# Heavy six-axis robot arm with engraving spindle

**Who and why**
- Workshops that engrave moulds, stone and large panels need one floor-mounted arm that reaches round big workpieces. They also want to swap the spindle for other heavy tools.

**What it must do**
- Carry 150 kg at the tool flange, and reach 2,410 mm to the wrist centre.
- Work all round its base, with no dead sector.
- Turn the three main axes at 90°/s or more, the wrist axes at 130°/s, and the last one at 200°/s.
- Bend the wrist 100° each way. Roll the fourth and sixth axes 300° each way with the spindle's cable on.
- Repeat a position within ±0.3 mm.
- Come with a spindle of at least 2 kW and 15,000 rpm.

**What it must fit**
- Tool flange to ISO 9409-1-160-6-M10.
- Concrete floor with resin anchors; foot within 1.0 x 1.0 m. Connections may stand out at the rear.
- 400 V three-phase, from a separate control cabinet that is not part of this job.
- Total mass up to 1,400 kg, so that a 1.5 t forklift can place it.

**Duty and surroundings**
- Indoors, in a guarded cell, with engraving dust.
- Wrist bearings last 15,000 running hours.
- If power fails, the arm holds its load and keeps its position record.
- If the control fails at full speed and load, the first two axes stop without a broken casting. Parts meant for that may be used up.
- The wrist, and the spindle's cable, can each be changed on site with the rest of the arm standing.

**Business**
- 3,000 arms a year.
- Cost aim: 30,000 euros an arm, without cabinet.
- Processes and suppliers are open.

## Design

## What 150 kg at full stretch asks

The payload weighs 150 x 9.81 = 1,472 N. The flange lies 210 mm past the wrist centre, so with two 1,000 mm links the shoulder (A2) sees 1,472 x 2.21 = 3,250 Nm from payload alone. The arm's own weight brings this to an estimated 7,270 Nm. The column's bearing must take an estimated 10,200 Nm of tilt, and 18,400 Nm when A2 pulls at its peak.

A 410 mm shoulder offset gives 410 + 1,000 + 1,001 = 2,411 mm of reach.

## Where the weight should sit

| Choice | Alternative | Why it loses |
|---|---|---|
| Elbow drive at the elbow | Parallelogram driven from the shoulder | Takes about 88 kg, or 870 Nm, off A2, but adds a rod, a crank and their joints, and locks before 180° of elbow travel; the direct drive has 268° |
| Wrist motors behind the elbow | Two motors in the wrist | 20 kg moves 1.23 m outward: 20 x 9.81 x 1.23 = 240 Nm more on A2, and a bulkier wrist |
| Gas-and-oil balancer on A2 | No balancer | 7,270 / (185 x 0.86) = 46 Nm held by a motor rated 22 Nm |
| | Coil spring with the same even pull | A rise from 23 to 27 kN in 244 mm is 16 N/mm, so it must be pre-squeezed 1.4 m; the eyes stand 507 mm apart |
| Aluminium link arm, forearm and wrist | Iron | About 2.6 times the weight for the same walls, all carried by A2 |

An iron counterweight behind the wrist motors takes part of the forearm's load off A3.

## Three main drives alike

The cost aim settles this: one reducer and one motor serve A1, A2 and A3, so 9,000 of each are bought a year. The two-stage cycloidal reducer has a ratio of 1 + 40 x 69 / 15 = 185. Its preloaded tapered rollers are rated for 13,000 Nm of tilt and 26,000 Nm momentarily, which covers A1 in work, but not in a run-in at A2's stops.

| Axis | Needs | Has, rated / peak | Speed |
|---|---|---|---|
| A1 | Acceleration only | 3,500 / 10,300 Nm | 100°/s |
| A2 | With balancer, about 2,100 Nm at full reach, and an estimated 2,900 Nm with the link 33° back and the forearm level | 3,500 / 10,300 Nm | 100°/s |
| A3 | 1,472 x 1.21 + about 790 for the wrist = 2,570 Nm, leaving out forearm and counterweight | 3,500 / 10,300 Nm | 100°/s |
| A4, A5 | 1,472 x 0.21 = 309 Nm, with the payload centred at the flange | 760 / 1,950 Nm | 150°/s |
| A6 | Payload up to 0.28 m off its axis | 410 / 1,020 Nm | 240°/s |

Main torque is 22 x 185 x 0.86 = 3,500 Nm, and 100°/s asks 3,083 rpm of a 3,100 rpm motor. In the wrist, 8 x 119 x 0.8 = 760 Nm. A6 is limited by its 75:1 reducer.

In the link arm, bare 24 mm screw heads would press 118 kN on 212 mm² of aluminium, or 557 MPa. A wear-steel ring under all twelve spreads this to 77 MPa on average.

## A balancer that follows the load

The cylinder pulls between the column's rear lug and a pin 205 mm from A2. With the link upright its lever is nil, as is that of the weight resting on the elbow, so an even pull tracks that load. At the forward end of travel, 117 bar on the 2,313 mm² ring round the rod gives 27 kN. On a 194 mm lever that is 5,200 Nm. The barrel is screwed into its head, so no weld distorts the honed bore.

## Three drives through one forearm

Three concentric tubes run from the rear motors to the wrist. One motor drives the inner tube directly; the other two drive theirs through toothed belts. The outer turns A4's hollow reducer. The other two turn mitre gears, whose cross shafts drive two toothed belts in the far cheek, to A5 and A6. Sliding splines join tubes and wrist. With 40 K of warming, aluminium outgrows the 773 mm inner tube by 0.773 x 11 x 40 / 1,000 = 0.34 mm, which only widens its float; the 0.5 mm each way also allows as much cooling.

Toothed rollers on eccentrics tension all four belts. The gears run in grease behind seals; the belts run dry in closed housings, out of the dust.

## Stopping more than a full turn

A fixed stop would leave a dead sector. Instead, a lug on the column pushes a loose ring, whose nose meets a buffer after 186° either way. At full speed the loaded arm brings an estimated 3.2 kJ. At 6 kN/mm the buffer gives 33 mm and 196 kN. The front A2 buffer takes 2.4 kJ in 22 mm at 215 kN. The rear one gets no more: the arm comes no faster, and its fall pulls with an estimated 1,500 Nm against 2,100 at the front. It is 80 mm tall, and at 3.84 kN/mm it gives 35 mm and 136 kN. One of 40 mm, enough for the drive's peak torque, would be squeezed by 25 mm, past half its height. On its 219 mm lever, 35 mm lets the arm 9° further back, so travel ends at 33° to keep the link arm off the balancer's fill valve. The buffer that was hit is then renewed. A1's bearing must then be checked too. It is rated for 26,000 Nm of tilt momentarily, but A2's front buffer and the balancer give it 215 x 120 + 5,200 = 31,000 Nm, and the rear buffer alone 136 x 219 = 29,800 Nm.

## Foot and floor

The pedestal widens as a hollow cone and leads the tilt to eight M24 anchors. With A2 at its peak, the hardest-pulled one takes 18,400 x 0.415 / (4 x 0.4² + 4 x 0.11²) = 11.1 kN. A run-in at A2's front stop makes that 31,000 x 0.415 / 0.688 = 18.7 kN, for which resin, depth and concrete are still to be chosen.

## How the pieces are made

| Pieces | Material | Process and what it asks |
|---|---|---|
| Base, column | Ductile iron | Sand cast, milled; draft, cored rooms |
| Link arm, forearm, wrist body, swing housing | Aluminium A356 | Sand cast with cores, milled at seats |
| Counterweight | Cast iron | Sand cast, milled at its joint |
| Trailing stop | 42CrMo4 | Sand cast, milled, hardened |
| Balancer cap, rod end | 42CrMo4 | Forged with 5° draft, machined |
| Shafts, tubes, gear cartridges | C45 or 42CrMo4 | Turned, ground at bearing seats |
| Pulleys | Aluminium 7075 | Turned, teeth milled |
| Drum, brackets, flat covers | Steel or aluminium sheet | Laser cut; bent or rolled where needed |
| Connector boxes | Aluminium 6063 | Sawn from box section |

Motors, reducers, mitre gears, bearings, belts, accumulators and the spindle are bought. The spindle is air-cooled, so only one electric hose runs to it.

## Cables that follow the turns

The harness lies in a rolling loop in the base drum, rises through the column plate and the link arm, and bows over to the forearm. The spindle's hose is separate and plugs in at the forearm. A spring retractor pays out up to 750 mm as A4 and A6 wind it up.

A board at the base reads six resolvers. It runs on from the cabinet's battery until the brakes hold, then stores the turn counts.

## Assembly and service

Column and base are joined first, then the shoulder drive, link arm and forearm. The wrist is built on a bench and bolted on. The tubes go in from the rear, followed by belts, motors and counterweight. The balancer is pinned in empty and charged last.

To change the wrist, the hose is disconnected at the spindle, 14 M8 screws come out and the wrist slides off the tubes, which stay in the forearm.

## Check against the brief

- **Payload:** the drives hold 150 kg centred at the flange; the castings' stress is to be worked out, then tested.
- **Reach:** met, 2,411 mm.
- **All round the base:** met, 370°.
- **Speeds:** met by motor speed; 100, 150 and 240°/s against 90, 130 and 200.
- **Wrist bend and roll:** bend met, 120° each way. Roll is 350° each way, but with the hose on it is not yet met, and still to be tested. Near the ends the hose bends on about 25 mm, tighter than its cable is rated for, so it is a wearing part. Before release its path must be changed so that the cable keeps its rated bend over the 300° asked, which may need more than 750 mm of pull-out.
- **Repeatability:** to be tested; ±0.2 mm expected, with no sum behind it yet. At 2.21 m, 0.3 mm is 0.47 arc minutes of A2, which the reducer's maker must confirm.
- **Spindle:** met; 2.2 kW, 18,000 rpm.
- **Flange, supply:** met; six M10 on a 160 mm circle, 400 V three-phase motors.
- **Foot:** met; 881 mm across its flats.
- **Mass:** met by estimate, to be weighed. The budget is 1,140 kg, but the pieces add up to about 1,260 kg of the 1,400 allowed.
- **Dust:** to be tested.
- **Bearing life:** to be tested; the hardest-worked belt bearing comes to about 19,000 h at 1,500 rpm. Those of the reducers and mitre gears must still be calculated.
- **Power failure:** to be tested. A2's brake must hold up to 2,900 / 185 = 16 Nm. If the balancer loses its pressure, A2 needs 7,300 Nm, above its rating but under its peak. The brake must then hold 7,300 / 185 = 39 Nm, so it is chosen for 50 Nm, and not for the 16 Nm alone. This costs 20 mm of length on the motor that all three main axes share. The wrist brakes have no rating yet; they need 309 / 119 = 2.6 Nm on A4 and A5, and 410 / 75 = 5.5 Nm on A6. The position record needs a battery specified for the cabinet.
- **Crash stop:** to be tested. The buffers of A1 and both of A2 are sized for a run-in at full speed; A2's rear one costs some backward travel. A run-in at either A2 stop tilts A1's bearing beyond its momentary rating, so the bearing must be checked after one. That overload stays open: before release it needs softer, taller buffers or a stronger bearing. The castings' stress at the buffer forces is also missing, as is a drive that isn't cut off: its peak adds 10,300 x 0.022 / 0.12 = 1,900 J over the first 22 mm of A2's front buffer, and more as that is squeezed further.
- **Wrist and cable change:** met in layout; times to be tested.
- **Cost:** not costed; quotes must be set against the 30,000 euros. One main drive for three axes, one size of wrist motor, sawn boxes and flat covers serve it.

The hose's new path is not yet in the model, which still has the one with the tight bend.

Two more points are unsolved. The counterweight passes the shoulder with only about 9 mm, less the castings' tolerances, which must be added up. With the forearm level, the hose hangs about 30 mm below the cutter, so flat work could only be cut with the forearm steep. The new path must lift the hose clear.

design.py (build123d, millimetres) builds the pieces and their assembly, and ends with product, the parts list, where each made piece names the folder of its shop programs. Its other words: bodies: what moves as one, the first standing still; joins: how the copies of a body hold; joints: a tree, each at 0 in the pose drawn; flexible: thin and springy; stops: copies that meet at the end of a range; loops: pins that close a linkage; couples: gears, screws, belts and cables; followers: pushed along until they touch; order: each copy with the way it comes from, and how far; show: about six seconds of the product at work; stands: false if it is held, hung or bolted down; mounted: what a wall, door or bench holds; pushed: stays until it is moved on; yearly: how many are made in a year; spec: the ratings, loads, sizes and flows of such a product; drives: what moves each axis; tools: tool points with their payload; harnesses: wires and cables with their ends, holds and runs, cut to length. Part 1 of 6:

FILE: design.py
"""Six-axis heavy payload arm (150 kg, 2,410 mm reach) with an engraving spindle."""

import math
from functools import cache
from typing import NamedTuple

from build123d import *


X, Y, Z = Vector(1, 0, 0), Vector(0, 1, 0), Vector(0, 0, 1)

# Axes
SHOULDER_X, SHOULDER_Z = -410, 865
LINK_LENGTH, ELBOW_OFFSET, FOREARM_LENGTH, FLANGE_REACH = 1000, 45, 1000, 210
TOOL_ROLL = 55
PAYLOAD = 150  # kg
RANGES = {"A1": (-185, 185), "A2": (-33, 93), "A3": (-210, 58), "A4": (-350, 350), "A5": (-120, 120), "A6": (-350, 350)}

# Fits, on the diameter
PRESS, PLAY, LEAD_IN, DRAFT = 0.01, 0.06, 0.5, 2
GEAR_GRIP, PULLEY_GRIP, CUP_GRIP, PUSH = 0.02, 0.03, 0.035, 0.02  # Journals are ground k5, and hubs are bored under size
RING_GRIP, LARGE_RING_GRIP = 0.015, 0.02  # N7 seats for the ball bearings' outer rings; in aluminium they go in with retaining compound
PITCH = {3: 0.5, 4: 0.7, 5: 0.8, 6: 1, 8: 1.25, 10: 1.5, 12: 1.75, 16: 2, 20: 2.5, 22: 1.5, 24: 3}  # M22 is the fine thread of the piston rod and the gas valves
PORT_PITCH = 1.5
DOWEL_SLOT, RING_LEAD_IN = 14, (2, 20)  # Length of a slot that holds a dowel one way only; length and angle of an O-ring's lead-in, ISO 3601-2

# Main drive, alike on A1, A2 and A3; heights run from the reducer's output face toward the motor
CARRIER_D, CARRIER_PILOT, CARRIER_CIRCLE, CARRIER_SCREWS, CARRIER_WALL = 280, 5, 224, 12, 28
CASE_D, CASE_FLANGE_D, CASE_FLANGE, CASE_SEAT, CASE_END, CASE_CIRCLE, CASE_SCREWS = 328, 372, 40, 72, 100, 350, 16
MAIN_BEARING, MAIN_BEARINGS_AT = (260, 308, 20), (16, 77)
RING_PINS, RING_R, RING_PIN_D, ECCENTRIC = 40, 146, 10, 2.2
DISC_T, DISCS_AT, CRANK_R, CAM_D, JOURNAL_D, POST_D = 19, (37, 57), 84, 56, 36, 50
PINION_TEETH, SPUR_TEETH, SPUR_MODULE, SPURS = 15, 69, 2, (104, 120)
MAIN_RATIO = 1 + RING_PINS * SPUR_TEETH / PINION_TEETH
HOUSING_D, CHAMBER_D, CHAMBER_END, BULKHEAD_END, MOTOR_SEAT = 392, 318, 126, 140, 275
INPUT_SEAL, INPUT_WAY = (40, 55, 7), 46  # The pinion, 34 over its tips, passes the seal with 3 to spare all round
DRAIN_PORT, DRAIN_RING = (88, 270), (10, 2)  # Radius and angle of the oil port in the carrier's face; its O-ring
PRESSURE_RING = (188, 250, 10)  # Spreads the 118 kN of each M16 screw to 105 MPa on the link arm's aluminium


class Motor(NamedTuple):
    square: float
    length: float
    spigot: float
    circle: float
    screw: float
    flange: float
    shaft: float
    sockets: tuple  # power and resolver: the middle of each angled socket
    mouth: Vector
    brake: tuple  # diameter and length


MAIN_MOTOR = Motor(190, 235, 180, 215, 12, 14, 32, ((112, 0, 152), (112, 0, 192)), -Y, (148, 50))  # Its brake holds A2 without the balancer
WRIST_MOTOR = Motor(146, 190, 130, 165, 10, 12, 30, ((118, 22, 168), (118, -22, 168)), -Z, (80, 30))
SPIGOT_DEPTH, SOCKET_REACH = 5, 32

# Base
FOOT_R, FOOT_FLAT, FOOT_T, FLOOR_Z, ANCHOR, ANCHOR_H = 452, 440, 30, (6, 28), (400, 110), 90
KERB_R, KERB_TOP, LEDGE_R, LEDGE_TOP, BLOCK_R, BLOCK_HALF = 354, 150, 386, 92, 432, 70
WINDOW, BLOCK_END = (30, 53), 66  # degrees from the x axis, in each quarter
BASE_EARTH_AT = -76  # degrees; clear of the trailing stop
DECK, PEDESTAL_R, PEDESTAL_CONE, PEDESTAL_WALL = 225, 160, (176, 272), 19  # The cone leads the overturning moment out to the foot
DRAIN_WAY, DRAIN_SLOPE = (13, 108), 9  # Its depth under the deck and its length
DRUM_R, DRUM_T, DRUM_TOP, DRUM_GAP = 372, 2, 497, 0.08  # The paint fills this gap
DRUM_SCREWS, DRUM_SCREW_Z, STRAP_SCREW, STRAP_Z, STRAP = (20, 70, 110, 160), 132, 12, 432, (15, 30, 8)
BOX, BOX_WALL, BOX_Y, BOX_Z, LID_T = (200, 120, 98), 4, 103, 325, 6
BOX_SCREWS, STAND_X, STAND_T, STAND_HALF = (180, 100), 378, 6, 62
ENTRY_Y, ENTRY_HOLE, ENTRY_FLANGE, ENTRY_SCREWS, ENTRY_LENGTH = (-75, 51), 42, (64, 6), (48, 48), 20
BOARD, BOARD_SCREWS, BOARD_SHIFT, DATA_SOCKET_SHIFT, STANDOFF = (130, 84, 1.6), (120, 74), -22, 68, 12

# Column
PLATE_R, PLATE_UNDER, PLATE_RIM, PLATE_TOP, PLATE_CROWN_R, WELL_R, WELL_PAD_R = 445, 503, 513, 528, 230, 134, 118
SHOULDER_R, SHOULDER_WALL, SHOULDER_NEAR, SHOULDER_FAR, SHOULDER_FLARE, SHOULDER_TAPER = 272, 14, -80, 180, -162, 18
SHOULDER_TOE, SHOULDER_OUTPUT, HUB_R = (-400, -345), 190, 128
RIB_T, RIB_ANGLES = 13, (0, 45, 90, 135, 180, 235, 277, 296, 317)
BLISTER_R, BLISTER_ANGLES, OIL_BOSS_D = 254, (124, 226), 28
LUG_X, LUG_Z, LUG_R, LUG_END = 300, 815, 36, -67
SIDE_WALL_Y, SIDE_WALL_T, SIGHT_HOLE = -147, 19, (345, -139, 50)
TOWER_FOOT, TOWER_Y, TOWER_T, TOWER_LEAN, TOWER_BOW = 520, (-64, 178), (38, 60), 40, 54  # Thickness at foot and lug; its foot bows round the cable slot
STRUT_FEET, STRUT_HEADS, STRUT_W, PAD_Z = (-116, 84), (50, 96), 50, 730  # Two struts meet under the pad for the lifting fork
SADDLE, SADDLE_EDGE = ((245, 752, 70), (26, PAD_Z, 50), (-58, 830, 40), (-146, 868)), 6  # The wall's top, from the tower over the pad to the shoulder
APRON, APRON_UNDER = ((94, -130), (200, -64), (302, -53), (302, 150), (235, 150)), ((80, 712), (305, 742))  # The web that sweeps from the lug down to the wall: its plan and its underside
# Height; spread of the skirt; how far the niche and the struts stand out from the wall; how far the wall swells inward under the saddle
WALL_ROWS = ((TOWER_FOOT, 28, 72, 28, 0), (550, 6, 22, 28, 0), (580, 0, 0, 28, 0), (615, 0, -6, 28, 2), (650, 0, -8, 28, 8), (680, 0, -2, 29, 16),
             (708, 0, 34, 36, 27), (735, 0, 50, 46, 38), (770, 0, 52, 48, 44), (LUG_Z, 0, 52, 48, 44), (880, 0, 52, 48, 44))
BRACE_ROWS = ((-150, 130, 178, 770, 862), (-60, 146, 178, 788, 840), (120, 146, 178, 788, 840), (200, 132, 176, 772, 838), (285, 96, 170, 740, 838))  # x, sides, underside, top
SLOT_R, SLOT_W, SLOT_ANGLES, SLOT_MOUTH, SLOT_COVER_T, LEAD_HOLE = 338, 66, (2, 40), 32, 4, (-205, 590, 60)

# End stops. A1, A2, A3 and A5 meet polyurethane buffers one degree past their ranges; the drives' peak torque squeezes none by more than a third.
# Those of A1 and A2 also stop the loaded arm from 100 degrees a second at full reach, and are then renewed:
# A2: 2.4 kJ with the arm's fall, at 9.6 kN/mm, is 22 mm and 215 kN. The arm stands at 105 degrees, and the balancer is free to 107.5.
# At the rear, at 3.84 kN/mm, it is 35 mm and 136 kN. The arm stands at -43 degrees, and clears the balancer's fill valve to about -45.
STOP_MARGIN = 1
A1_BUFFER, FRONT_BUFFER = (100, 80, 12, 18), (100, 50, 12, 18)  # Diameter, height, stud and its length
LARGE_BUFFER, ELBOW_BUFFER, WRIST_BUFFER = (80, 80, 12, 18), (60, 40, 12, 18), (40, 15, 8, 10)
TRAIL_Z, TRAIL_T, TRAIL_W, TRAIL_NECK, TRAIL_ROOT = 210, 20, 43, (52, 64), (168, 50)  # Neck: thickness, height; root: inner radius, degrees each way
A1_LUG, A1_LUG_MEETS, A1_STOP_TURN = (206, 239, 32), 19, -6  # Its radii and its collar's degrees each way; it meets the nose so far off its middle
A1_STOP_R, A1_STOP_Z, POST_T = 292, TRAIL_Z + TRAIL_T, 54
TRAIL_SWING = RANGES["A1"][1] + STOP_MARGIN - 180 + A1_LUG_MEETS
FRONT_STOP_AT, BACK_STOP_AT, A2_LUG_H = 120, 219, 80
BUFFER_LUG, BUFFER_LUG_R, ELBOW_STOP_R, ELBOW_STOP_Y = (252, 276), (200, 260), 229, 152
WRIST_STOP_AT = 131

# Mastering. At each axis's zero the pin of a gauge cartridge dips into a notch in the next link.
GAUGE_REACH, GAUGE_GAP, GAUGE_SPOT, NOTCH = (24, 68), 2, 22, (6, 2, 3)
A1_GAUGE, A2_GAUGE, A4_GAUGE_Y, A5_GAUGE_X, A6_GAUGE_X = (385, 120.5, 516), (212, 56), 127, -100, -189
ZERO_POST, ZERO_POST_TOE, ZERO_POST_HOLES = (70, 8), 430, (416, 22)

# Balancer
# The accumulators hold nitrogen at 90 bar, and oil is pumped in to 100 bar with the link arm upright. At full reach the rod has drawn
# 244 mm, and 117 bar pull with 27 kN on an arm of 194 mm: 5,200 of the 7,270 Nm that weight and payload ask of A2.
# Both eyes turn on sealed spherical roller bearings, C 66 and C0 60 kN: over 100,000 h at 30 degrees each way and ten swings a minute.
BALANCER_Y, BALANCER_CRANK, EYE_D, EYE_W, EYE_SHANK, EYE_NECK, FORGE_DRAFT = 270, 205, 84, 32, 60, 40, 5
EYE_BEARING, EYE_SHOULDER, EYE_CLIP = (30, 62, 25), 56, (65, 54, 2)  # DIN 472: groove, inside, thickness
BALANCER_SPAN = math.hypot(LUG_X - SHOULDER_X, LUG_Z - SHOULDER_Z) - BALANCER_CRANK
BALANCER_SLOPE = math.degrees(math.atan2(LUG_Z - SHOULDER_Z, LUG_X - SHOULDER_X))
BARREL_D, BARREL_BORE, BARREL, BARREL_RING, ENTRY_CONE, CAP_THREAD, CAP_DEPTH = 80, 63, (51, 398), (67, 3), (1.5, 5), 70, 14
CAP_FACE, CAP_NUT, CAP_NUT_SLOT = 38, (92, 12), (8, 3.5)  # Lock nut KM 14
HEAD, HEAD_AT, ROD_D, STUD, PISTON = (270, 96, 71), 374, 32, (22, 23), (68, 106)
GALLERY, ROD_SEAL, ROD_BUSH, WIPER, ACCUMULATOR, ACCUMULATOR_OFF = (50, 13), (32, 40, 6), (32, 36, 15), (32, 42, 5), (140, 316), 112
PISTON_SEAL, PISTON_SEAL_AT, GUIDE_RING, GUIDE_RINGS_AT = (53, 63, 7), 83, (1.55, 5.6), (72, 96)
YOKE, YOKE_T, GAS_STEM, STEM_NUT = (384, 152, 44), 6, (22, 16), (32, 11)  # The nut: across flats, height
PIN_COLLAR, PIN_SHOULDER, PIN_RECESS, PIN_BOLT, PIN_WASHER = (50, 9), (37, 12.5), 5, 20, (21, 37, 4)
PIN_GRIP = PIN_SHOULDER[1] + EYE_BEARING[2]

# Link arm; its origin is on A2
LINK_INNER, LINK_OUTER, LINK_PARTING, LINK_WALL, LINK_EDGE = 210, 400, 250, 14, 26
LINK_FOOT_R, LINK_HEAD_R, LINK_WAIST = 171, 158, (126, 905)
ELBOW_OUTPUT, LINK_EAR_T, LINK_EAR_R, CRESCENT_Y = 215, 62, 40, 188
HATCH_D, HATCH_COVER_D, HATCH_CIRCLE, HATCH_T = 256, 288, 274, 3
PORT_W, PORTS, PORT_LENGTH, PORT_SLOPE = 104, (185, 815), 160, 35
LINK_GATE = (40, 24, 8)
LINK_RELIEF, STOP_RIB = (154, 34), (26, 20)  # Radius and degrees that clear the balancer's eye and rod; the rib behind the front buffer's pad

# Forearm; its origin is on A4, above A3
NECK_R, FOREARM_FRONT, FOREARM_REAR, FOREARM_HALF, FOREARM_WALL = 112, -658, 135, 108, 13
FOREARM_ROWS = ((-496, 66, 108), (132, 178, 234))  # x, half height of the flat side, half height at the crown
EAR_X, EAR_Z, EAR_HALF, EAR_BOLT_Z = (98, 182), (258, 304), (74, 50), 281
MOTOR_PITCH, TOP_PAD, INSPECTION = 168, (-335, 46, 84, 172), (-422, 106, 90)
PAD_BLEND = ((126, 18, 11), (140, 6, 9), (156, 0, 0))  # Height, spread and lean of the skirt that blends the top pad into the crown
WEB_X, TUBE_BEARING, REAR_BELTS, RETAINER, RETAINER_SCREWS = (30, 48), (40, 62, 12), (68, 92), (100, 68, 3), 84
# Each rear belt is 8 mm longer than its pulleys need, and its tensioner takes up 5 to 11 mm. A key reaches that through a capped hole between two motors.
WEB_HALF, REAR_TENSIONER_Y, KEY_HOLE = 98, 26.2, (21, 18)
LAND_X, LAND_AT, LAND_TILT = (-290, 90), (-140, 78, 135), 46  # A flat along the far shoulder, on which the leads lie below the crown: its ends, its clamp and its slope
SHELF_Z, SHELF_T, SHELF_BEND, SHELF_LEG, SHELF_W, SHELF_CLAMP, SHELF_LEAN = 70, 8, 10, 138, 76, (-327, 188), 48
# The hose retractor: the centres of its two ends and their radius, y of its back and its lid; the hose's two turns in it
RETRACTOR_X, RETRACTOR_Z, RETRACTOR_R, RETRACTOR_Y, RETRACTOR_WALL, LOOP_R, LOOP_Y = (-596, -471), 11, 95, (147, 235), 3, 78, (165, 216)
RETRACTOR_FEET, RETRACTOR_FOOT, NOZZLE_DIP, NOZZLE = ((-560, -345), (-52, 28)), (26, 16, 7), 45, (23, 40, 30, 92)  # Nozzle: bore, mouth, start and end along the loop's tangent
COUPLING_RISE, COUPLING_AT, COUPLING_LENGTH, PLUG_END = 25, 96, 45, 66
COUPLING_THREAD, COUPLING_POST = 25, (-22, -2)  # M25x1.5, in a post of the retractor's case
WEIGHT_T, WEIGHT_BACK_T, WEIGHT_FLARE, WEIGHT_EDGE, WEIGHT_WINDOW = 96, 142, 3, 18, (574, 259)
WEIGHT_SHOULDER, WEIGHT_BACK = (584, 360), 714  # As the arm stretches, the crown passes the shoulder housing with 9 mm to spare at any angle of A2

# Wrist; its origin is the wrist centre
WRIST_R, WRIST_REAR, A4_OUTPUT, CHEEK_R, THROAT_R = 90, 305, 302, 88, 116
NEAR_CHEEK, FAR_CHEEK, CHEEK_END, CHEEK_BLEND = (-130, -89), (58, 134), 158, 225
BELT_FLOOR, BELT_POCKET_R, BELT_CASE_R, BELT_COVER_T, CROSS_SHAFTS = 70, (54, 42), 52, 4, (163.6, 247.6)  # Each belt has 0.8 of slack for its tensioner
SIDE_COVER_D, SIDE_RECESS, SIDE_COVER_T, SIDE_BOSS_D, SIDE_PILOT_D, NECK_CAP = 164, 14, 5, 104, 50, (78, 62)
WRIST_LUG, WRIST_LUG_T = (162, 74, 98), 18
GEAR_TUNNEL_D, GEAR_TUNNEL_END = 76, 140
NOSE_R, NOSE_RELIEF, A6_OUTPUT, SWING_FAR = 87, 128, 184, 56
SWING_BEARING, SWING_SEAL, SWING_CHAMBER, NOSE_FLANGE_AT = (60, 78, 10), (60, 80, 7), (-44, 34), 120


class Reducer(NamedTuple):
    carrier: float
    carrier_circle: float
    case: float
    flange_d: float
    flange: float
    seat: float
    end: float
    circle: float
    screws: int
    screw: float
    ratio: int


WRIST_REDUCER = Reducer(150, 130, 180, 224, 26, 40, 52, 204, 16, 8, 119)
NOSE_REDUCER = Reducer(116, 76, 140, 174, 3, 23, 43, 158, 12, 6, 75)

# Wrist train
SHAFT_D, CROSS_D, GEAR_SEAT, HEAD_D, TUBE_BORE = 15, 25, 26, 30, 16
OUTER_TUBE, MID_TUBE, INNER_TUBE, END_FLOAT = (40, 32), (30, 21), (18, 10), 0.5  # The inner tube floats so far each way, between a circlip and its motor
SPLINES, SPLINE_LENGTH, SPLINE_TIP, RUN_OUT, COUPLINGS_AT = (40, 25, 14), 20, 0.2, 11, (330, 355)
SPLINE_FLANK = 25  # Sizes as DIN 5480 module 1, whose flanks have 30 degrees; reducers and the A6 motor are ordered to match the hob
SMALL_KEY, LARGE_KEY, MOTOR_KEY, KEY_LENGTH = (5, 3, 1.9, 1.3), (8, 5, 3.1, 2), (8, 7, 4, 3.3), 16  # DIN 6885: width, height, depth in shaft and hub
MITRE_MODULE, MITRE_TEETH, MITRE_FACE, MITRE_BACKLASH, MITRE_FRONT, MITRE_BACK, MITRE_HUB = 3, 18, 9, 0.1, 21, 32, 39
MITRE_TIPS = 57  # Under the free lip of the swing seal, which the idler's gear passes
PULLEY_TEETH, PULLEY_R, PULLEY_W, PULLEY_FLANGE_R, PULLEY_FLANGE_T, PULLEY_LEAD_IN = 24, 29.9, 20, 33, 2, 1
GROOVE_DEPTH, GROOVE_ROOT_R, GROOVE_FLARE, GROOVE_TIP_R = 3.4, 2.7, 11, 0.9  # HTD 8M (ISO 13050 H8M) for 24 teeth
BELT_W, BELT_T = 15, 2.4
CARTRIDGE_D, CARTRIDGE_FLANGE, CARTRIDGE_NOSE, CARTRIDGE_CIRCLE, CARTRIDGE_BEARING = 60, (82, 6), 36, 70, (25, 47, 12)
SHIM, SMALL_SHIM, FRONT_SHIM, SEAL_SLEEVE = (25, 35, 0.5), (15, 21, 0.5), (26, 37, 0.5), (25, 30, 12.5)
SHAFT_SEAL, BORE_SEAL, CORD = (30, 42, 7), (15, 23, 3), 2
CHEEK_BELTS, BELT_DISC_T, SMALL_BEARING, MID_BEARING, TIP_BEARING = (78, 108), 4, (15, 28, 7), (30, 47, 9), (12, 24, 6)
# The A5 belt stands with 600 N on its shafts and the A6 belt with 500 N. At 1,500 rpm the 6005 next to their pulleys then last 35,000 and 26,000 h, and the 6202 27,000 h.
CARTRIDGE_NECK, PULLEY_BEARING = (56, CHEEK_BELTS[1] - CHEEK_BELTS[0]), (15, 35, 11)
BRIDGE_D, BRIDGE_T, BRIDGE_CIRCLE, BRIDGE_SCREWS = 132, 5, 120, (90, 150, 210, 270)
TIP_SPRING, TIP_ROOM = (19, 23.5, 0.25, 3), 1.5  # Wave washer behind the tip bearing: bore, outside, thickness, waves; its fitted height
THRUST_RING_D, THRUST_NOSE, THRUST_BEARING = 80, (54, 12), (25, 47, 16)
CIRCLIPS = {14: (13.4, 17.6, 1), 25: (23.9, 29.9, 1.2), 30: (28.6, 35.6, 1.5), 40: (37.5, 46.3, 1.75)}  # DIN 471: groove, outside, thickness
TENSIONERS_AT, TENSIONER_THROW, TENSIONER_FOOT, ROLLER_BEARING = ((74, 8), (113, -10)), 5, (26, 10), (20, 42, 16)
WRIST_SHAFT, END_WASHER = (24, 6, 50), (9, 28, 3)  # A wrist motor's shaft: diameter, shoulder, end

# Tool flange, ISO 9409-1-160-6-M10
FLANGE_D, FLANGE_CIRCLE, FLANGE_PILOT, FLANGE_PILOT_DEPTH, FLANGE_T = 180, 160, 100, 8, FLANGE_REACH - A6_OUTPUT
FLANGE_RIM, FLANGE_BORE, FLANGE_SPIGOT = (200, 8), 36, (50, 6)

# Spindle and bracket; their origin is the middle of the flange face
BACK_T, BRACKET_HALF, BRACKET_TOP, BRACKET_FLOOR = 12, 100, 91, -108
CRADLE_T, CRADLE_BEND, CRADLE_LENGTH, CRADLE_TOP, CRADLE_LEVEL, CRADLE_TOE, CRADLE_EYE = 8, 10, 228, 40, 85, -64, (92, -6, 54)
CRADLE_TONGUE = (-300, 56, 8)  # The floor runs on under the whole spindle: its end, half width and corners
SPINDLE, SPINDLE_FRONT, SPINDLE_AXIS, CUTTER_TIP = (190, 103, 118), -296, -38, -436
# The hose's elbow is short and swivelled toward the wrist, so that it passes the retractor and the A4 gauge with A5 at its ends
FITTING_AT, FITTING_STUD, FITTING_TURN, FITTING_BEND = (-72, -58), (32, 16), (45, 45), (30, 44)  # Thread and its length; bend and swivel; the bend's diameter and radius
FITTING_GRIP, FITTING_BORE, FITTING_BELL = (20, 36), 24, (52, 30, 22)  # Its grip, behind the cheek's face; the bell's diameter, length and flare

# Bores of the harness clamps
TRUNK_D, CONDUIT_D, BUNDLE_D, HOSE_D, LEADS_D, POWER_D, SIGNALS_D, CLAMP_FOOT = 40, 49, 28, 19.5, 18, 36.5, 17.5, 6


# ---------------------------------------------------------------- Features


class Holes(NamedTuple):
    """A pattern of holes: mouths, the way in, diameter and depth. Kinds: drill, tap, tap through, ream, flat, sunk, notch."""

    at: list
    way: Vector
    d: float
    depth: float
    kind: str = "drill"
    fine: float = 0

    @property
    def pitch(self):
        return self.fine or PITCH.get(self.d, 0)


def frame(origin, z, x=None):
    z = Vector(z)
    return Plane(Vector(origin), x_dir=x or (Y if abs(z.X) > 0.999 else X - z * z.X), z_dir=z)


def side(y):
    """The plane at y whose sketch coordinates are x and z."""
    return Plane.XZ.offset(-y)


def polar(r, angle, about=(0, 0)):
    return about[0] + r * math.cos(math.radians(angle)), about[1] + r * math.sin(math.radians(angle))


def circle_of(plane, d, count, height=0, angles=None):
    angles = angles or [(k + 0.5) * 360 / count for k in range(count)]
    return [plane.from_local_coords((*polar(d / 2, a), height)) for a in angles]


def corners(plane, size, height=0):
    return [plane.from_local_coords((i * size[0] / 2, j * size[1] / 2, height)) for i, j in ((1, 1), (-1, 1), (-1, -1), (1, -1))]


def outline(points, plane=Plane.XY):
    """A face through (u, v) corners; (u, v, r) rounds that corner."""
    face = Face(Wire.make_polygon([p[:2] for p in points]))
    for u, v, r in (p for p in points if len(p) == 3):
        face = face.fillet_2d(r, [face.vertices().sort_by_distance((u, v, 0))[0]])
    return plane * face


def spin(profile, plane=Plane.XY, mode=Mode.ADD):
    """Revolves (radius, height) corners about the plane's normal."""
    section = outline(profile, Plane(plane.origin, x_dir=plane.x_dir, z_dir=-plane.y_dir))
    return revolve(section, Axis(plane.origin, plane.z_dir), mode=mode)


def rod(d, start, end, plane=Plane.XY, mode=Mode.ADD):
    return add(Solid.make_cylinder(d / 2, abs(end - start), plane.offset(min(start, end))), mode=mode)


def slab(points, plane, start, end, mode=Mode.ADD, taper=0):
    return extrude(outline(points, plane.offset(start)), abs(end - start), dir=plane.z_dir * math.copysign(1, end - start), taper=taper, mode=mode)


def oblong(w, h, r=0, at=(0, 0)):
    return [(at[0] + i * w / 2, at[1] + j * h / 2, r)[: 3 if r else 2] for i, j in ((1, 1), (-1, 1), (-1, -1), (1, -1))]


def hexagon(flats, start, end, plane=Plane.XY):
    slab([polar(flats / 3**0.5, a) for a in range(0, 360, 60)], plane, start, end)


def mound(plane, w, h, r, height, mode=Mode.ADD):
    """A drafted pad that stands on the plane."""
    less = 2 * height * math.tan(math.radians(DRAFT))
    return loft([outline(oblong(w, h, r), plane), outline(oblong(w - less, h - less, max(r - less / 2, 1)), plane.offset(height))], ruled=True, mode=mode)


def ridge(points, plane, half, mode=Mode.ADD):
    """A slab with draft each way from the parting plane."""
    for end in (half, -half):
        slab(points, plane, 0, end, mode, -DRAFT if mode == Mode.SUBTRACT else DRAFT)


def fair(points, plane):
    """A face whose edge follows these corners in one smooth curve, and closes straight."""
    p = [Vector(*corner) for corner in points]
    on = [p[0], *((a + 4 * b + c) / 6 for a, b, c in zip(p, p[1:], p[2:])), p[-1]]
    spans = [Edge.make_bezier(start, (2 * a + b) / 3, (a + 2 * b) / 3, end) for a, b, start, end in zip(p, p[1:], on, on[1:])]
    return plane * Face(Wire([*spans, Edge.make_line(on[-1], on[0])]))


def seat(plane, d, depth):
    """Cuts a bore with its lead-in; the plane lies in its mouth and looks in."""
    spin([(0, 0), (d / 2 + LEAD_IN, 0), (d / 2, LEAD_IN), (d / 2, depth), (0, depth)], plane, Mode.SUBTRACT)


def ring_lead_in(d):
    """Radius and depth at both ends of the cone that leads an O-ring into a bore."""
    length, angle = RING_LEAD_IN
    return [(d / 2 + length * math.tan(math.radians(angle)), 0), (d / 2, length)]


def dowel_slot(hole, toward, inset=0):
    """The floor of a dowel's slot, which points at the pilot or dowel that locates the piece."""
    mouth, along, r, apart = hole.at[0], (toward - hole.at[0]).normalized(), hole.d / 2 - inset, DOWEL_SLOT - hole.d
    return two_circles(r, r, apart, frame(mouth - along * apart / 2, hole.way, along).offset(hole.depth))


def slot(hole, toward):
    extrude(dowel_slot(hole, toward), hole.depth, dir=-hole.way, mode=Mode.SUBTRACT)


def drilled_depth(holes):
    return holes.depth + {"tap": 3 * holes.pitch, "ream": 2}.get(holes.kind, 0)


def drill(*patterns):
    cutters = []
    for holes in patterns:
        r, depth = holes.d / 2, drilled_depth(holes)
        profile = [(0, 0), (r, 0), (r, depth), (0, depth)]
        if holes.kind == "tap":
            core = r - holes.pitch / 2
            profile = [(0, 0), (r, 0), (r, holes.depth), (core, holes.depth), (core, depth), (0, depth + 0.36 * core)]
        if holes.kind == "sunk":
            profile = [(0, 0), (2.05 * r, 0), (r, 1.05 * r), (r, depth), (0, depth)]
        if holes.kind == "notch":
            profile = [(0, 0), (NOTCH[0] / 2, 0), (r, NOTCH[0] / 2 - r), (r, depth), (0, depth)]
        cutter = Solid.revolve(outline(profile, Plane.XZ), 360, Axis.Z)
        cutters += [frame(p, holes.way).location * cutter for p in holes.at]
    add(cutters, mode=Mode.SUBTRACT)


def two_circles(r0, r1, apart, plane):
    """The face round a circle at the plane's origin and another along its x axis."""
    a = math.degrees(math.acos((r0 - r1) / apart))
    p, q, s, t = polar(r0, a), polar(r0, -a), polar(r1, -a, (apart, 0)), polar(r1, a, (apart, 0))
    return plane * Face(Wire([Edge.make_three_point_arc(p, (-r0, 0), q), Edge.make_line(q, s), Edge.make_three_point_arc(s, (apart + r1, 0), t), Edge.make_line(t, p)]))


def sector(r0, r1, a0, a1, plane=Plane.XY):
    arcs = [Edge.make_three_point_arc(*(polar(r, a) for a in (a0, (a0 + a1) / 2, a1))) for r in (r0, r1)]
    return plane * Face(Wire([*arcs, *(Edge.make_line(polar(r0, a), polar(r1, a)) for a in (a0, a1))]))


def clamp_screws(plane, bore, height=0):
    return [plane.from_local_coords((0, s * (bore / 2 + 12), height)) for s in (1, -1)]


def clamp_holes(plane, bore, depth=12, kind="tap"):
    return Holes(clamp_screws(plane, bore), -plane.z_dir, 6, depth, kind)


def plug_hole(*ports):
    return Holes([port.origin for port in ports], -ports[0].z_dir, 12, 12, "tap", PORT_PITCH)


def buffer_holes(seats, size):
    return [Holes([plane.origin], -plane.z_dir, size[2], size[3] + 3, "tap") for plane in seats]


def gauge_holes(plane, wall):
    """Way and thread for a gauge cartridge; the plane lies under its head and looks out."""
    return [Holes([plane.origin], -plane.z_dir, 12 - PORT_PITCH, wall), plug_hole(plane)]


def gauge_spot(plane, depth=2):
    return Holes([plane.offset(depth).origin], -plane.z_dir, GAUGE_SPOT, depth, "flat")


def notch(plane, reach):
    return Holes([plane.offset(-reach - GAUGE_GAP).origin], -plane.z_dir, *NOTCH[1:], "notch")


def earth_hole(at, way, depth=8, kind="tap"):
    return Holes([Vector(at)], way, 6, depth, kind)


def round_seat(r, angle, z, up=Z):
    """A clamp's seat on a circle about A1, with the cable along the circle."""
    return frame((*polar(r, angle), z), up, Vector(*polar(1, angle + 90)))


def drive_seats(axis):
    """The bores of a main drive in its housing: mouth, diameter, depth."""
    return {
        "case": (axis.offset(CASE_SEAT), CASE_D, CASE_END + 2 - CASE_SEAT),
        "seal": (axis.offset(CHAMBER_END), INPUT_SEAL[1], INPUT_SEAL[2]),
        "motor": (frame(axis.offset(MOTOR_SEAT).origin, -axis.z_dir), MAIN_MOTOR.spigot, SPIGOT_DEPTH),
    }


def drive_holes(axis):
    return {
        "case": Holes(circle_of(axis, CASE_CIRCLE, CASE_SCREWS, CASE_SEAT), axis.z_dir, 12, 26, "tap"),
        "shaft": Holes([axis.offset(CHAMBER_END).origin], axis.z_dir, INPUT_WAY, BULKHEAD_END - CHAMBER_END),
        "motor": Holes(circle_of(axis, MAIN_MOTOR.circle, 4, MOTOR_SEAT), -axis.z_dir, 12, 24, "tap through"),
    }


def output_seat(axis):
    return frame(axis.offset(CARRIER_PILOT).origin, -axis.z_dir), CARRIER_D, CARRIER_PILOT


def output_holes(axis):
    """Screw holes under a main reducer's carrier."""
    return Holes(circle_of(axis, CARRIER_CIRCLE, CARRIER_SCREWS), -axis.z_dir, 17.5, CARRIER_WALL + 2)


def output_dowel(axis):
    """The dowel is pressed into the carrier, and sets only its angle."""
    return Holes(circle_of(axis, CARRIER_CIRCLE, 1, angles=[60]), -axis.z_dir, 10 + PUSH, 11)


# ---------------------------------------------------------------- Base

A1_AXIS = frame((0, 0, DECK), Z)
ANCHORS = corners(Plane.XY, (2 * ANCHOR[0], 2 * ANCHOR[1]), FOOT_T) + corners(Plane.XY, (2 * ANCHOR[1], 2 * ANCHOR[0]), FOOT_T)
BASE_CLAMP = round_seat(304, -88, FLOOR_Z[1] + 16)
A1_STOPS = [frame((*polar(TRAIL_NECK[0] / 2 + A1_BUFFER[1], a + s * 90, polar(A1_STOP_R, a)), A1_STOP_Z), polar(-1, a + s * 90), Z) for s in (1, -1) for a in [A1_STOP_TURN + s * TRAIL_SWING]]
DRAIN_VALVE = frame((*polar(*DRAIN_PORT), DECK - DRAIN_WAY[0]), (0, *polar(-1, DRAIN_SLOPE))).offset(DRAIN_WAY[1])
ZERO_POST_SEAT = frame((0, 0, LEDGE_TOP), Z, Vector(polar(1, A1_GAUGE[1])))
BASE_HOLES = {
    "screws": output_holes(A1_AXIS),
    "spots": Holes(circle_of(A1_AXIS, CARRIER_CIRCLE, CARRIER_SCREWS, -CARRIER_WALL - 2), Z, 29, 2, "flat"),
    "anchors": Holes(ANCHORS, -Z, 26, FOOT_T),
    "anchor spots": Holes(ANCHORS, -Z, 48, 2, "flat"),
    "drains": Holes(circle_of(Plane.XY, 630, 0, FLOOR_Z[1], (60, 135, 225, 286)), -Z, 8, FLOOR_Z[1] - FLOOR_Z[0]),
    "stand": Holes([Vector(418, s * 40, LEDGE_TOP) for s in (1, -1)], -Z, 8, 18, "tap"),
    "post": Holes([ZERO_POST_SEAT.from_local_coords((ZERO_POST_HOLES[0], s * ZERO_POST_HOLES[1])) for s in (1, -1)], -Z, 8, 16, "tap"),
    "post dowel": Holes([ZERO_POST_SEAT.from_local_coords((ZERO_POST_HOLES[0], 0))], -Z, 10, 12, "ream"),
    "oil": Holes([Vector(*polar(*DRAIN_PORT), DECK)], -Z, 8, DRAIN_WAY[0] + 4, "flat"),
    "earth": earth_hole((*polar((KERB_R + DRUM_R) / 2, BASE_EARTH_AT), KERB_TOP), -Z),
    "clamp": clamp_holes(BASE_CLAMP, TRUNK_D),
}
BASE_JIG_HOLES = [*buffer_holes(A1_STOPS, A1_BUFFER), Holes([DRAIN_VALVE.origin], -DRAIN_VALVE.z_dir, 8, DRAIN_WAY[1], "flat"), plug_hole(DRAIN_VALVE)]
DRUM_HOLES = [Holes([Vector(*polar(DRUM_R, s * a), DRUM_SCREW_Z)], -Vector(*polar(1, s * a)), 6, 10, "tap") for s in (1, -1) for a in DRUM_SCREWS]


def kerb(r0, r1, a0, a1, top):
    """A drafted stretch of ring that stands on the base's floor."""
    lean = (top - FLOOR_Z[0] - 2) * math.tan(math.radians(1.2))
    turn = math.degrees(lean / r0)
    loft([sector(r0 - lean, r1 + lean, a0 - turn, a1 + turn, Plane.XY.offset(FLOOR_Z[0] + 2)), sector(r0, r1, a0, a1, Plane.XY.offset(top))], ruled=True)


def block_pockets(stock):
    """The hollows under the foot's six blocks"""
    spans = [(turn + a0, turn + a1) for turn in (0, 180) for a0, a1 in ((-7.5, 7.5), (WINDOW[1] + 2.5, BLOCK_END - 2.5), (182.5 - BLOCK_END, 177.5 - WINDOW[1]))]
    return [Solid.extrude(sector(DRUM_R, BLOCK_R - 16, *span, Plane.XY.offset(-stock)), Z * (LEDGE_TOP - 28 + stock)) for span in spans]


def base_casting(stock=0):
    top, under = DECK + CARRIER_PILOT + stock, DECK - CARRIER_WALL - 2
    neck, root = PEDESTAL_CONE
    slope = (root - neck) / (TRAIL_Z - FLOOR_Z[1])
    with BuildPart() as part:
        spin([(60, under), (62, top), (PEDESTAL_R + stock, top), (PEDESTAL_R + 1.2 * stock, TRAIL_Z + stock), (neck - slope * stock, TRAIL_Z + stock), (root, FLOOR_Z[1], 25), (KERB_R - 8, FLOOR_Z[1]),
              (KERB_R + 4, FOOT_T), (FOOT_R - 1, FOOT_T, 4), (FOOT_R + stock / FOOT_T, -stock), (KERB_R + 14 + stock, -stock), (KERB_R + 8, FLOOR_Z[0]),
              (root - PEDESTAL_WALL + 10, FLOOR_Z[0], 30), (neck - PEDESTAL_WALL, under, 12)])
        mound(Plane.XY.offset(-10), 2 * FOOT_FLAT + 2, 2 * FOOT_FLAT + 2, 20, 300, Mode.INTERSECT)
        for turn in (0, 180):
            for a0, a1 in ((-WINDOW[0], WINDOW[0]), (WINDOW[1], 180 - WINDOW[1])):
                kerb(KERB_R, DRUM_R + 3, turn + a0 + 0.5, turn + a1 - 0.5, KERB_TOP)
                kerb(KERB_R + 6, LEDGE_R, turn + a0 + 1, turn + a1 - 1, LEDGE_TOP + stock)
            for a0, a1 in ((WINDOW[1] - 0.5, BLOCK_END), (180 - BLOCK_END, 180.5 - WINDOW[1])):
                kerb(DRUM_R + 4, BLOCK_R, turn + a0, turn + a1, LEDGE_TOP + stock)
            mound(frame((*polar(FOOT_FLAT - 41, turn), FLOOR_Z[1]), Z), 78, 2 * BLOCK_HALF + 4, 8, LEDGE_TOP + stock - FLOOR_Z[1])
        # Posts for the A1 buffers, tied to each other and to the pedestal; the rib under the oil way, and the clamp's pad
        floor, half, back = FLOOR_Z[0] + 2, A1_BUFFER[0] / 2 + 5, POST_T + 9
        for plane, s in zip(A1_STOPS, (1, -1)):
            foot = frame((plane.origin.X, plane.origin.Y, floor), Z, -plane.z_dir)
            post = [(back, s * half, 8), (-8, s * half, 8), (-8, s * (4 - half), 8), (back, s * (31 - half), 14)]
            slab(post[::s], foot, 0, A1_STOP_Z + A1_BUFFER[0] / 2 - floor, taper=1.2)
            slab(oblong(40, 140, 6, (23, s * 100)), foot, 0, TRAIL_Z - 8 - floor, taper=1.2)
        kerb(A1_STOP_R - 8, A1_STOP_R + 8, *(A1_STOP_TURN + s * (TRAIL_SWING + 24) for s in (-1, 1)), A1_STOP_Z - A1_BUFFER[0] / 2 - 4)
        spin([(0, 0), (root - PEDESTAL_WALL + 10, 0), (root - PEDESTAL_WALL + 10, FLOOR_Z[0]), (neck - PEDESTAL_WALL, under, 12), (0, under)], mode=Mode.SUBTRACT)
        mound(frame((0, 30 - neck, under - 19), Z), 26, 94, 6, 31)
        mound(BASE_CLAMP.offset(-20), 36, 92, 8, 20)
        add(block_pockets(stock), mode=Mode.SUBTRACT)
    return part.part


def make_base():
    with BuildPart() as part:
        add(base_casting())
        spin(oblong(30, 80, at=(DRUM_R + 15, LEDGE_TOP + 40)), mode=Mode.SUBTRACT)  # The drum's seat
        for plane in A1_STOPS:
            slab(oblong(A1_BUFFER[0] + 4, A1_BUFFER[0] + 16), plane, 0, 20, Mode.SUBTRACT)
        seat(*output_seat(A1_AXIS))
        slot(output_dowel(A1_AXIS), A1_AXIS.origin)
        drill(*BASE_HOLES.values(), *BASE_JIG_HOLES, *DRUM_HOLES)
    return part.part


# ---------------------------------------------------------------- Column

SHOULDER = (SHOULDER_X, SHOULDER_Z)
A2_AXIS = frame((SHOULDER_X, SHOULDER_OUTPUT, SHOULDER_Z), -Y)
LUG_FACE = frame((LUG_X, BALANCER_Y - 20, LUG_Z), -Y)
COLUMN_CLAMPS = [round_seat(315, -20, PLATE_UNDER - 10, -Z), round_seat(350, 60, PLATE_TOP + 4), frame((-30, 385, PLATE_TOP + 4), Z, Vector(*polar(1, 160)))]
SLOT_COVER = round_seat(408, SLOT_MOUTH, PLATE_UNDER, -Z)


def a2_stop(turn, along, offset, size):
    """The seat of the buffer that meets a face of the link arm, whose normal lies at the angle turn."""
    x, z = polar(offset + size[1], turn, polar(along, turn + 90, SHOULDER))
    u, v = polar(-1, turn)
    return frame((x, SHOULDER_FAR + 2 + size[0] / 2, z), (u, 0, v), Y)


A2_BUFFERS = (FRONT_BUFFER, LARGE_BUFFER)
A2_STOPS = [a2_stop(180 + RANGES["A2"][1] + STOP_MARGIN, -FRONT_STOP_AT, LINK_FOOT_R, FRONT_BUFFER),
            a2_stop(BALANCER_SLOPE - 90 + RANGES["A2"][0] - STOP_MARGIN, BACK_STOP_AT, LINK_EAR_R, LARGE_BUFFER)]
A1_GAUGE_SEAT = frame((*polar(*A1_GAUGE[:2]), A1_GAUGE[2]), Z)
COLUMN_HOLES = {
    "gauge spot": gauge_spot(A1_GAUGE_SEAT, 3),
    "A2 notch": Holes([Vector(SHOULDER_X + A2_GAUGE[0], SHOULDER_FAR, SHOULDER_Z + A2_GAUGE[1])], -Y, *NOTCH[1:], "notch"),
    "pivot": Holes([LUG_FACE.offset(PIN_RECESS).origin], -Y, PIN_BOLT, 54, "tap"),
    "earth": earth_hole((100, 190, PLATE_TOP), -Z),
    "plate tooling": Holes(circle_of(Plane.XY, 600, 0, PLATE_UNDER, (52, 72, 95, 115, 135, 325)), Z, 8, PLATE_TOP - PLATE_UNDER, "ream"),
    "drains": Holes(circle_of(A2_AXIS, 460, 0, SHOULDER_OUTPUT - SHOULDER_FAR, (22, 62, 262, 338)), -Y, 8, SHOULDER_WALL, "ream"),
    "slot cover": Holes([SLOT_COVER.from_local_coords((s * 48, 0, 0)) for s in (1, -1)], Z, 6, 14, "tap through"),
    "fork": Holes([Vector(x, SIDE_WALL_Y - SIDE_WALL_T / 2 - 14, z) for x, z in ((-92, 812), (-92, 688))], Y, 12, 18, "tap"),
    "lug": Holes([Vector(LUG_X, LUG_END, LUG_Z)], Y, 20, 30, "tap"),
    **{f"clamp {k}": clamp_holes(COLUMN_CLAMPS[k], bore) for k, bore in enumerate((TRUNK_D, TRUNK_D, CONDUIT_D))},
}


def oil_ports(axis, angles):
    """Oil ports in a gear chamber: planes on their pads, looking out."""
    return [frame(p, (p - axis.offset(114).origin).normalized(), axis.z_dir) for p in circle_of(axis, HOUSING_D + 12, 0, 114, angles)]


def oil_holes(port):
    return [plug_hole(port), Holes([port.origin], -port.z_dir, 8, (HOUSING_D - CHAMBER_D) / 2 + 8)]


COLUMN_PORTS = oil_ports(A1_AXIS, (90, 270))  # Filler and level plug; A1 drains through its carrier and the base
SHOULDER_PORTS = [frame(p, -Y) for p in circle_of(A2_AXIS, 298, 0, 232, (112, 256))]
COLUMN_OIL_HOLES = [h for port in COLUMN_PORTS for h in oil_holes(port)] + [plug_hole(*SHOULDER_PORTS), Holes([p.origin for p in SHOULDER_PORTS], Y, 8, 107)]
COLUMN_JIG_HOLES = [*COLUMN_OIL_HOLES, *buffer_holes(A2_STOPS, LARGE_BUFFER), *gauge_holes(A1_GAUGE_SEAT, A1_GAUGE[2] - PLATE_UNDER)]


def shoulder_section(y, inset=0):
    """The shoulder housing seen along A2: round above, with an upright back and a front that slopes to the plate."""
    t = (SHOULDER_FAR - y) / (SHOULDER_FAR - SHOULDER_NEAR)
    centre, r = (SHOULDER_X + SHOULDER_TAPER * t, SHOULDER_Z + 4 * t), SHOULDER_R - SHOULDER_TAPER * t - inset
    toe = (SHOULDER_TOE[0] + (SHOULDER_TOE[1] - SHOULDER_TOE[0]) * t - 0.3 * inset, PLATE_TOP + 2 if inset else PLATE_UNDER + 5)
    touch = polar(r, math.degrees(math.atan2(toe[1] - centre[1], toe[0] - centre[0]) - math.acos(r / math.dist(toe, centre))), centre)
    back, heel = polar(r, 0, centre), (centre[0] + r, toe[1])
    return side(y) * Face(Wire([Edge.make_three_point_arc(back, polar(r, 110, centre), touch), Edge.make_line(touch, toe), Edge.make_line(toe, heel), Edge.make_line(heel, back)]))

def shoulder_pockets():
    """The pockets between the shoulder's ribs."""
    with BuildPart() as part:
        loft([shoulder_section(y, SHOULDER_WALL) for y in (SHOULDER_FAR - SHOULDER_WALL, SHOULDER_FLARE - 10)], ruled=True)
        spin([(0, 0), (212, 0), (208, 95, 10), (172, 145, 20), (HUB_R, MOTOR_SEAT - 12), (HUB_R, MOTOR_SEAT - 4), (0, MOTOR_SEAT - 4)], A2_AXIS, Mode.SUBTRACT)
        for angle in RIB_ANGLES:
            way = Vector(math.cos(math.radians(angle)), 0, math.sin(math.radians(angle)))
            plane = Plane(A2_AXIS.origin, x_dir=way, z_dir=way.cross(-Y))
            slab([(100, 0), (480, 0), (480, 380), (HUB_R + 4, MOTOR_SEAT - 16), (100, MOTOR_SEAT - 16)], plane, -RIB_T / 2, RIB_T / 2, Mode.SUBTRACT)
        for p, (d, *_) in zip((plane.offset(-12).origin for plane in A2_STOPS), A2_BUFFERS):
            rod(0.8 * d, 0, 44, frame((p.X, SHOULDER_FAR, p.Z), -Y), Mode.SUBTRACT)
        for port in SHOULDER_PORTS:
            rod(OIL_BOSS_D, -95, 0, port, Mode.SUBTRACT)
    return part.part


def gear_chamber(axis, stock, mouth=0):
    """Cuts the room of a main reducer, from mouth on."""
    r, flange = CHAMBER_D / 2, HOUSING_D / 2 - 2
    front = [(0, mouth), (flange, mouth), (flange, CASE_SEAT - stock)] if mouth else [(0, CASE_SEAT - stock)]
    spin([*front, (r, CASE_SEAT - stock), (r, CHAMBER_END - 3), (r - 3, CHAMBER_END), (0, CHAMBER_END)], axis, Mode.SUBTRACT)


def coupling_room(axis, r, ports=()):
    """The dry room between a gear chamber and its motor. A boss with 10 mm of wall carries each oil way past it."""
    with BuildPart() as part:
        spin([(0, BULKHEAD_END), (r - 7, BULKHEAD_END), (r - 2, BULKHEAD_END + 6), (115, MOTOR_SEAT - 24), (75, MOTOR_SEAT - 24), (75, MOTOR_SEAT + 10), (0, MOTOR_SEAT + 10)], axis)
        for port in ports:
            rod(OIL_BOSS_D, -95, 0, port, Mode.SUBTRACT)
    return part.part


def a1_lug():
    """Drives the trailing stop. Its toe hangs from a wide collar round the hub"""
    (inner, outer, half), collar, flank = A1_LUG, DECK + CASE_SEAT + 1, TRAIL_NECK[0] / 2
    section = [(inner, TRAIL_Z + 2), (outer, TRAIL_Z + 2), (outer, DECK + 112, 30), (HOUSING_D / 2 - 16, DECK + 158), (HOUSING_D / 2 - 16, collar), (inner, collar, 6)]
    with BuildPart() as part:
        revolve(outline(section, Plane.XZ.rotated((0, 0, 180 + A1_STOP_TURN - half))), Axis.Z, 2 * half)
        for s in (1, -1):
            out = Vector(polar(1, 180 + A1_STOP_TURN + s * A1_LUG_MEETS))
            beside = [(-s * flank, TRAIL_Z), (s * 90, TRAIL_Z), (s * 90, collar), (s * 30, collar), (-s * flank, A1_STOP_Z + TRAIL_NECK[1] / 2 + 8, 14)]
            slab(beside, frame((0, 0, 0), out, Z.cross(out)), inner - 30, outer + 5, Mode.SUBTRACT)
    return part.part


def tower_at(z):
    """Front and back of the leaning tower at a height, and how far its far end bows forward."""
    drop = (LUG_Z - z) / (LUG_Z - TOWER_FOOT)
    back = LUG_X + LUG_R - 2 - TOWER_LEAN * drop
    return back - TOWER_T[1] + (TOWER_T[1] - TOWER_T[0]) * drop, back, TOWER_BOW * drop


def wall_section(z, skirt, niche, crest, swell):
    """The wall round the A1 motor from above: out of the shoulder, over both struts, round the tower, and back along the inside."""
    rise = min((z - TOWER_FOOT) / (PAD_Z - TOWER_FOOT), 1)
    fore, aft = (foot + (head - foot) * rise for foot, head in zip(STRUT_FEET, STRUT_HEADS))
    outer, inner, start = SIDE_WALL_Y - SIDE_WALL_T / 2, SIDE_WALL_Y + SIDE_WALL_T / 2, SHOULDER_X + HUB_R
    wall, floor, top = outer - skirt, outer - niche, outer - crest - skirt
    flank, cheek, root = STRUT_W / 2 + skirt, min(STRUT_W / 2, (aft - fore) / 4), min(STRUT_W / 2, (aft - fore) / 3)
    struts = [(fore - flank - 40, wall), (fore - flank, wall), (fore - flank + 4, top), (fore + cheek, top), (fore + root, floor), ((fore + 2 * aft - root) / 3, floor),
              (aft - root, floor), (aft - cheek, top - 4), (aft + flank, top - 4), (aft + flank + 10, inner - skirt)]
    front, back, bow = tower_at(z)
    front, back, near, far = front - skirt, back + skirt / 2, TOWER_Y[0] - skirt / 2, TOWER_Y[1] + skirt / 2
    tower = [(back - 100, near - 6 - skirt), (back - 28, near), (back, near), (back, near + 24), (back - bow / 3, 40), (back - bow, far - 30), (back - bow, far), (front - bow, far), (front - bow, far - 30)]
    inside = [(front - bow / 3 + swell / 3, 40), (front + 8 + swell, swell / 2 + skirt - 52), (WELL_R + 7, swell / 2 + skirt / 3 - 92), (70, inner), (0, inner), (-100, inner)]
    return fair([(start, wall), *struts, *tower, *inside, (start, inner)], Plane.XY.offset(z))


def trim_to_saddle(under):
    past = LUG_X + 100
    slab([(SADDLE[-1][0], under[0][1]), *under, (past, under[-1][1]), (past, LUG_Z), (LUG_X - LUG_R + 6, LUG_Z), *SADDLE], side(0), -250, 250, Mode.INTERSECT)


def column_wall():
    with BuildPart() as wall:
        loft([wall_section(*row) for row in WALL_ROWS])
        trim_to_saddle([(0, PLATE_UNDER)])
        fillet([e for e in wall.edges() if e.bounding_box().min.Z > PAD_Z - 10 and e.center().X > SADDLE[-1][0] + 1 and abs(e.center().Z - LUG_Z) > 0.01 and e.geom_type != GeomType.LINE], SADDLE_EDGE)
    with BuildPart() as apron:
        slab(APRON, Plane.XY, PLATE_TOP, LUG_Z + 10)
        trim_to_saddle(APRON_UNDER)
    return wall.part + apron.part


def column_casting(stock=0):
    back, hub, motor = SHOULDER_X + SHOULDER_R, DECK + CASE_SEAT - stock, DECK + MOTOR_SEAT
    with BuildPart() as part:
        # Shoulder housing, whose rim flares toward the rear
        loft([shoulder_section(y) for y in (SHOULDER_FAR, SHOULDER_FLARE - 8)], ruled=True)
        slab([(-750, 200), (-750, SHOULDER_NEAR), (-330, SHOULDER_NEAR, 400), (back + 4, SHOULDER_FLARE), (back + 4, 200)], Plane.XY, 400, 1200, Mode.INTERSECT)
        fillet([e for e in part.edges() if e.bounding_box().max.Y < 0 and e.bounding_box().max.Z > PLATE_TOP], 7)
        # Plate and A1 hub
        spin([(0, hub), (HOUSING_D / 2, hub), (HOUSING_D / 2 + 2, DECK + BULKHEAD_END, 8), (168, DECK + 175, 20), (168, PLATE_UNDER, 30), (PLATE_R, PLATE_UNDER),
              (PLATE_R - 0.5, PLATE_RIM, 4), (PLATE_CROWN_R, PLATE_TOP), (0, PLATE_TOP)])
        # Lug that drives the trailing stop, and the brackets under the A2 buffers
        add(a1_lug())
        for plane, (d, *_), lean in zip(A2_STOPS, A2_BUFFERS, (-78, 0)):
            size, root = d + 2, SHOULDER_FAR - 10 - plane.origin.Y
            top, toe = ([(root, v - w / 2), (u, v - w / 2, r), (u, v + w / 2, r), (root, v + w / 2)] for u, v, w, r in ((size / 2, 0, size, size / 2 - 3), (root + 22, lean, 44, 10)))
            loft([outline(top, plane), outline(top, plane.offset(-10)), outline(toe, plane.offset(-A2_LUG_H))], ruled=True)
            slab([(max(u, root + 10), *rest) for u, *rest in top], plane, -10, stock)
        for port in COLUMN_PORTS:
            rod(30, -20, 0, port)
        for angle in BLISTER_ANGLES:
            x, z = polar(BLISTER_R, angle, SHOULDER)
            spin([(0, 8), (12, 8), (32, 85, 250), (8, 168), (0, 170)], frame((x, SHOULDER_FAR, z), -Y))
        # Wall round the A1 motor, which ends in the tower with the balancer's lug
        add(column_wall())
        spin([(0, -stock), (LUG_R, -stock), (LUG_R, LUG_FACE.origin.Y - LUG_END, 7), (0, LUG_FACE.origin.Y - LUG_END)], LUG_FACE)
        # Brace that takes the balancer's pull straight back to the shoulder
        loft([outline(oblong(far - near, top - under, 13, ((near + far) / 2, (top + under) / 2)), Plane.YZ.offset(x)) for x, near, far, under, top in BRACE_ROWS], ruled=True)
        # Bosses for the lifting fork's screws, and the clamps' pads
        for p in COLUMN_HOLES["fork"].at:
            spin([(0, 0), (14, 0, 3), (16, 12, 6), (23, 15), (23, 18), (0, 18)], frame(p, Y))
        for plane in COLUMN_CLAMPS:
            mound(plane.offset(-18), 36, 94, 8, 18)
        add(shoulder_pockets(), mode=Mode.SUBTRACT)
        rod(2 * HUB_R - 4, MOTOR_SEAT - 10, MOTOR_SEAT + stock, A2_AXIS)
        spin([(0, motor + stock), (WELL_PAD_R, motor + stock), (WELL_PAD_R, motor - 3), (WELL_R, motor - 3), (WELL_R + 2, PLATE_TOP + 1), (0, PLATE_TOP + 1)], mode=Mode.SUBTRACT)
        gear_chamber(A1_AXIS, stock)
        gear_chamber(A2_AXIS, stock, mouth=5)
        add([coupling_room(A1_AXIS, 155), coupling_room(A2_AXIS, 150, SHOULDER_PORTS)], mode=Mode.SUBTRACT)
        # L-shaped cable slot, sight hole, and the way for the A2 motor's leads
        extrude(sector(SLOT_R - SLOT_W / 2, SLOT_R + SLOT_W / 2, *SLOT_ANGLES, Plane.XY.offset(PLATE_UNDER)), 26, dir=Z, taper=-DRAFT, mode=Mode.SUBTRACT)
        slab(oblong(56, 120), SLOT_COVER, 0, -26, Mode.SUBTRACT, -DRAFT)
        rod(SIGHT_HOLE[2], PLATE_UNDER, PLATE_TOP, frame((*SIGHT_HOLE[:2], 0), Z), Mode.SUBTRACT)
        rod(LEAD_HOLE[2], 0, SHOULDER_WALL, frame((LEAD_HOLE[0], SHOULDER_FAR, LEAD_HOLE[1]), -Y), Mode.SUBTRACT)
    return part.part


def make_column():
    with BuildPart() as part:
        add(column_casting())
        for axis in (A1_AXIS, A2_AXIS):
            for bore in drive_seats(axis).values():
                seat(*bore)
        rod(PIN_COLLAR[0], 0, PIN_RECESS, LUG_FACE, Mode.SUBTRACT)
        drill(*drive_holes(A1_AXIS).values(), *drive_holes(A2_AXIS).values(), *COLUMN_HOLES.values(), *COLUMN_JIG_HOLES)
    return part.part


# ---------------------------------------------------------------- Link arm

LINK_AXES = [frame((0, SHOULDER_OUTPUT, 0), -Y), frame((0, ELBOW_OUTPUT, LINK_LENGTH), -Y)]
HATCHES = [frame((0, LINK_OUTER + 2, z), Y) for z in (0, LINK_LENGTH)]
CRANK_PIN = polar(BALANCER_CRANK, BALANCER_SLOPE)
RAMPS = [frame((0, LINK_OUTER, z), (0, *polar(1, s * PORT_SLOPE)), Vector(0, *polar(1, s * (90 + PORT_SLOPE)))) for z, s in zip(PORTS, (1, -1))]
LINK_CLAMPS = [frame(ramp.from_local_coords((22, 0, 0)), ramp.z_dir, ramp.x_dir) for ramp in RAMPS]
A2_GAUGE_SEAT = frame((A2_GAUGE[0], SHOULDER_FAR + GAUGE_GAP + GAUGE_REACH[1], A2_GAUGE[1]), Y)
A3_NOTCH = circle_of(LINK_AXES[1], 2 * ELBOW_STOP_R, 0, ELBOW_OUTPUT - CRESCENT_Y, [sum(BUFFER_LUG) / 2])[0]
LINK_GAUGE_HOLES = gauge_holes(A2_GAUGE_SEAT, LINK_EAR_T)
LINK_HOLES = {
    "gauge spot": gauge_spot(A2_GAUGE_SEAT),
    "hatches": Holes([p for plane in HATCHES for p in circle_of(plane, HATCH_CIRCLE, 6)], -Y, 6, 11, "tap"),
    "crank pin": Holes([Vector(CRANK_PIN[0], LINK_PARTING - PIN_RECESS, CRANK_PIN[1])], -Y, PIN_BOLT, LINK_EAR_T - PIN_RECESS, "tap through"),
    "crank recess": Holes([Vector(CRANK_PIN[0], LINK_PARTING, CRANK_PIN[1])], -Y, PIN_COLLAR[0], PIN_RECESS, "flat"),
    "earth": earth_hole(RAMPS[0].from_local_coords((52, 40, 0)), -RAMPS[0].z_dir),
    "A3 notch": Holes([A3_NOTCH], Y, *NOTCH[1:], "notch"),
    "tooling": Holes([p for axis in LINK_AXES for p in circle_of(axis, 140, 2, 6 - CARRIER_WALL)], -Y, 8, CARRIER_WALL + 4),
    **{f"clamp {k}": clamp_holes(plane, CONDUIT_D) for k, plane in enumerate(LINK_CLAMPS)},
}


def link_section(y, inset=0):
    inset += abs(y - LINK_PARTING) * math.tan(math.radians(1.5))
    foot, head, (waist, neck) = LINK_FOOT_R - inset, LINK_HEAD_R - inset, LINK_WAIST
    lean = math.degrees(math.atan2(LINK_FOOT_R - waist, neck))
    with BuildSketch() as sketch:
        Circle(foot)
        Polygon(polar(foot, 180 - lean), polar(foot, lean), polar(LINK_LENGTH, 90 + lean, polar(foot, lean)), polar(LINK_LENGTH, 90 - lean, polar(foot, 180 - lean)), align=None)
        with Locations((0, LINK_LENGTH)):
            Circle(head)
        fillet(sketch.vertices().filter_by_position(Axis.Y, 800, 950), 120 + inset)
    return side(y) * sketch.face()
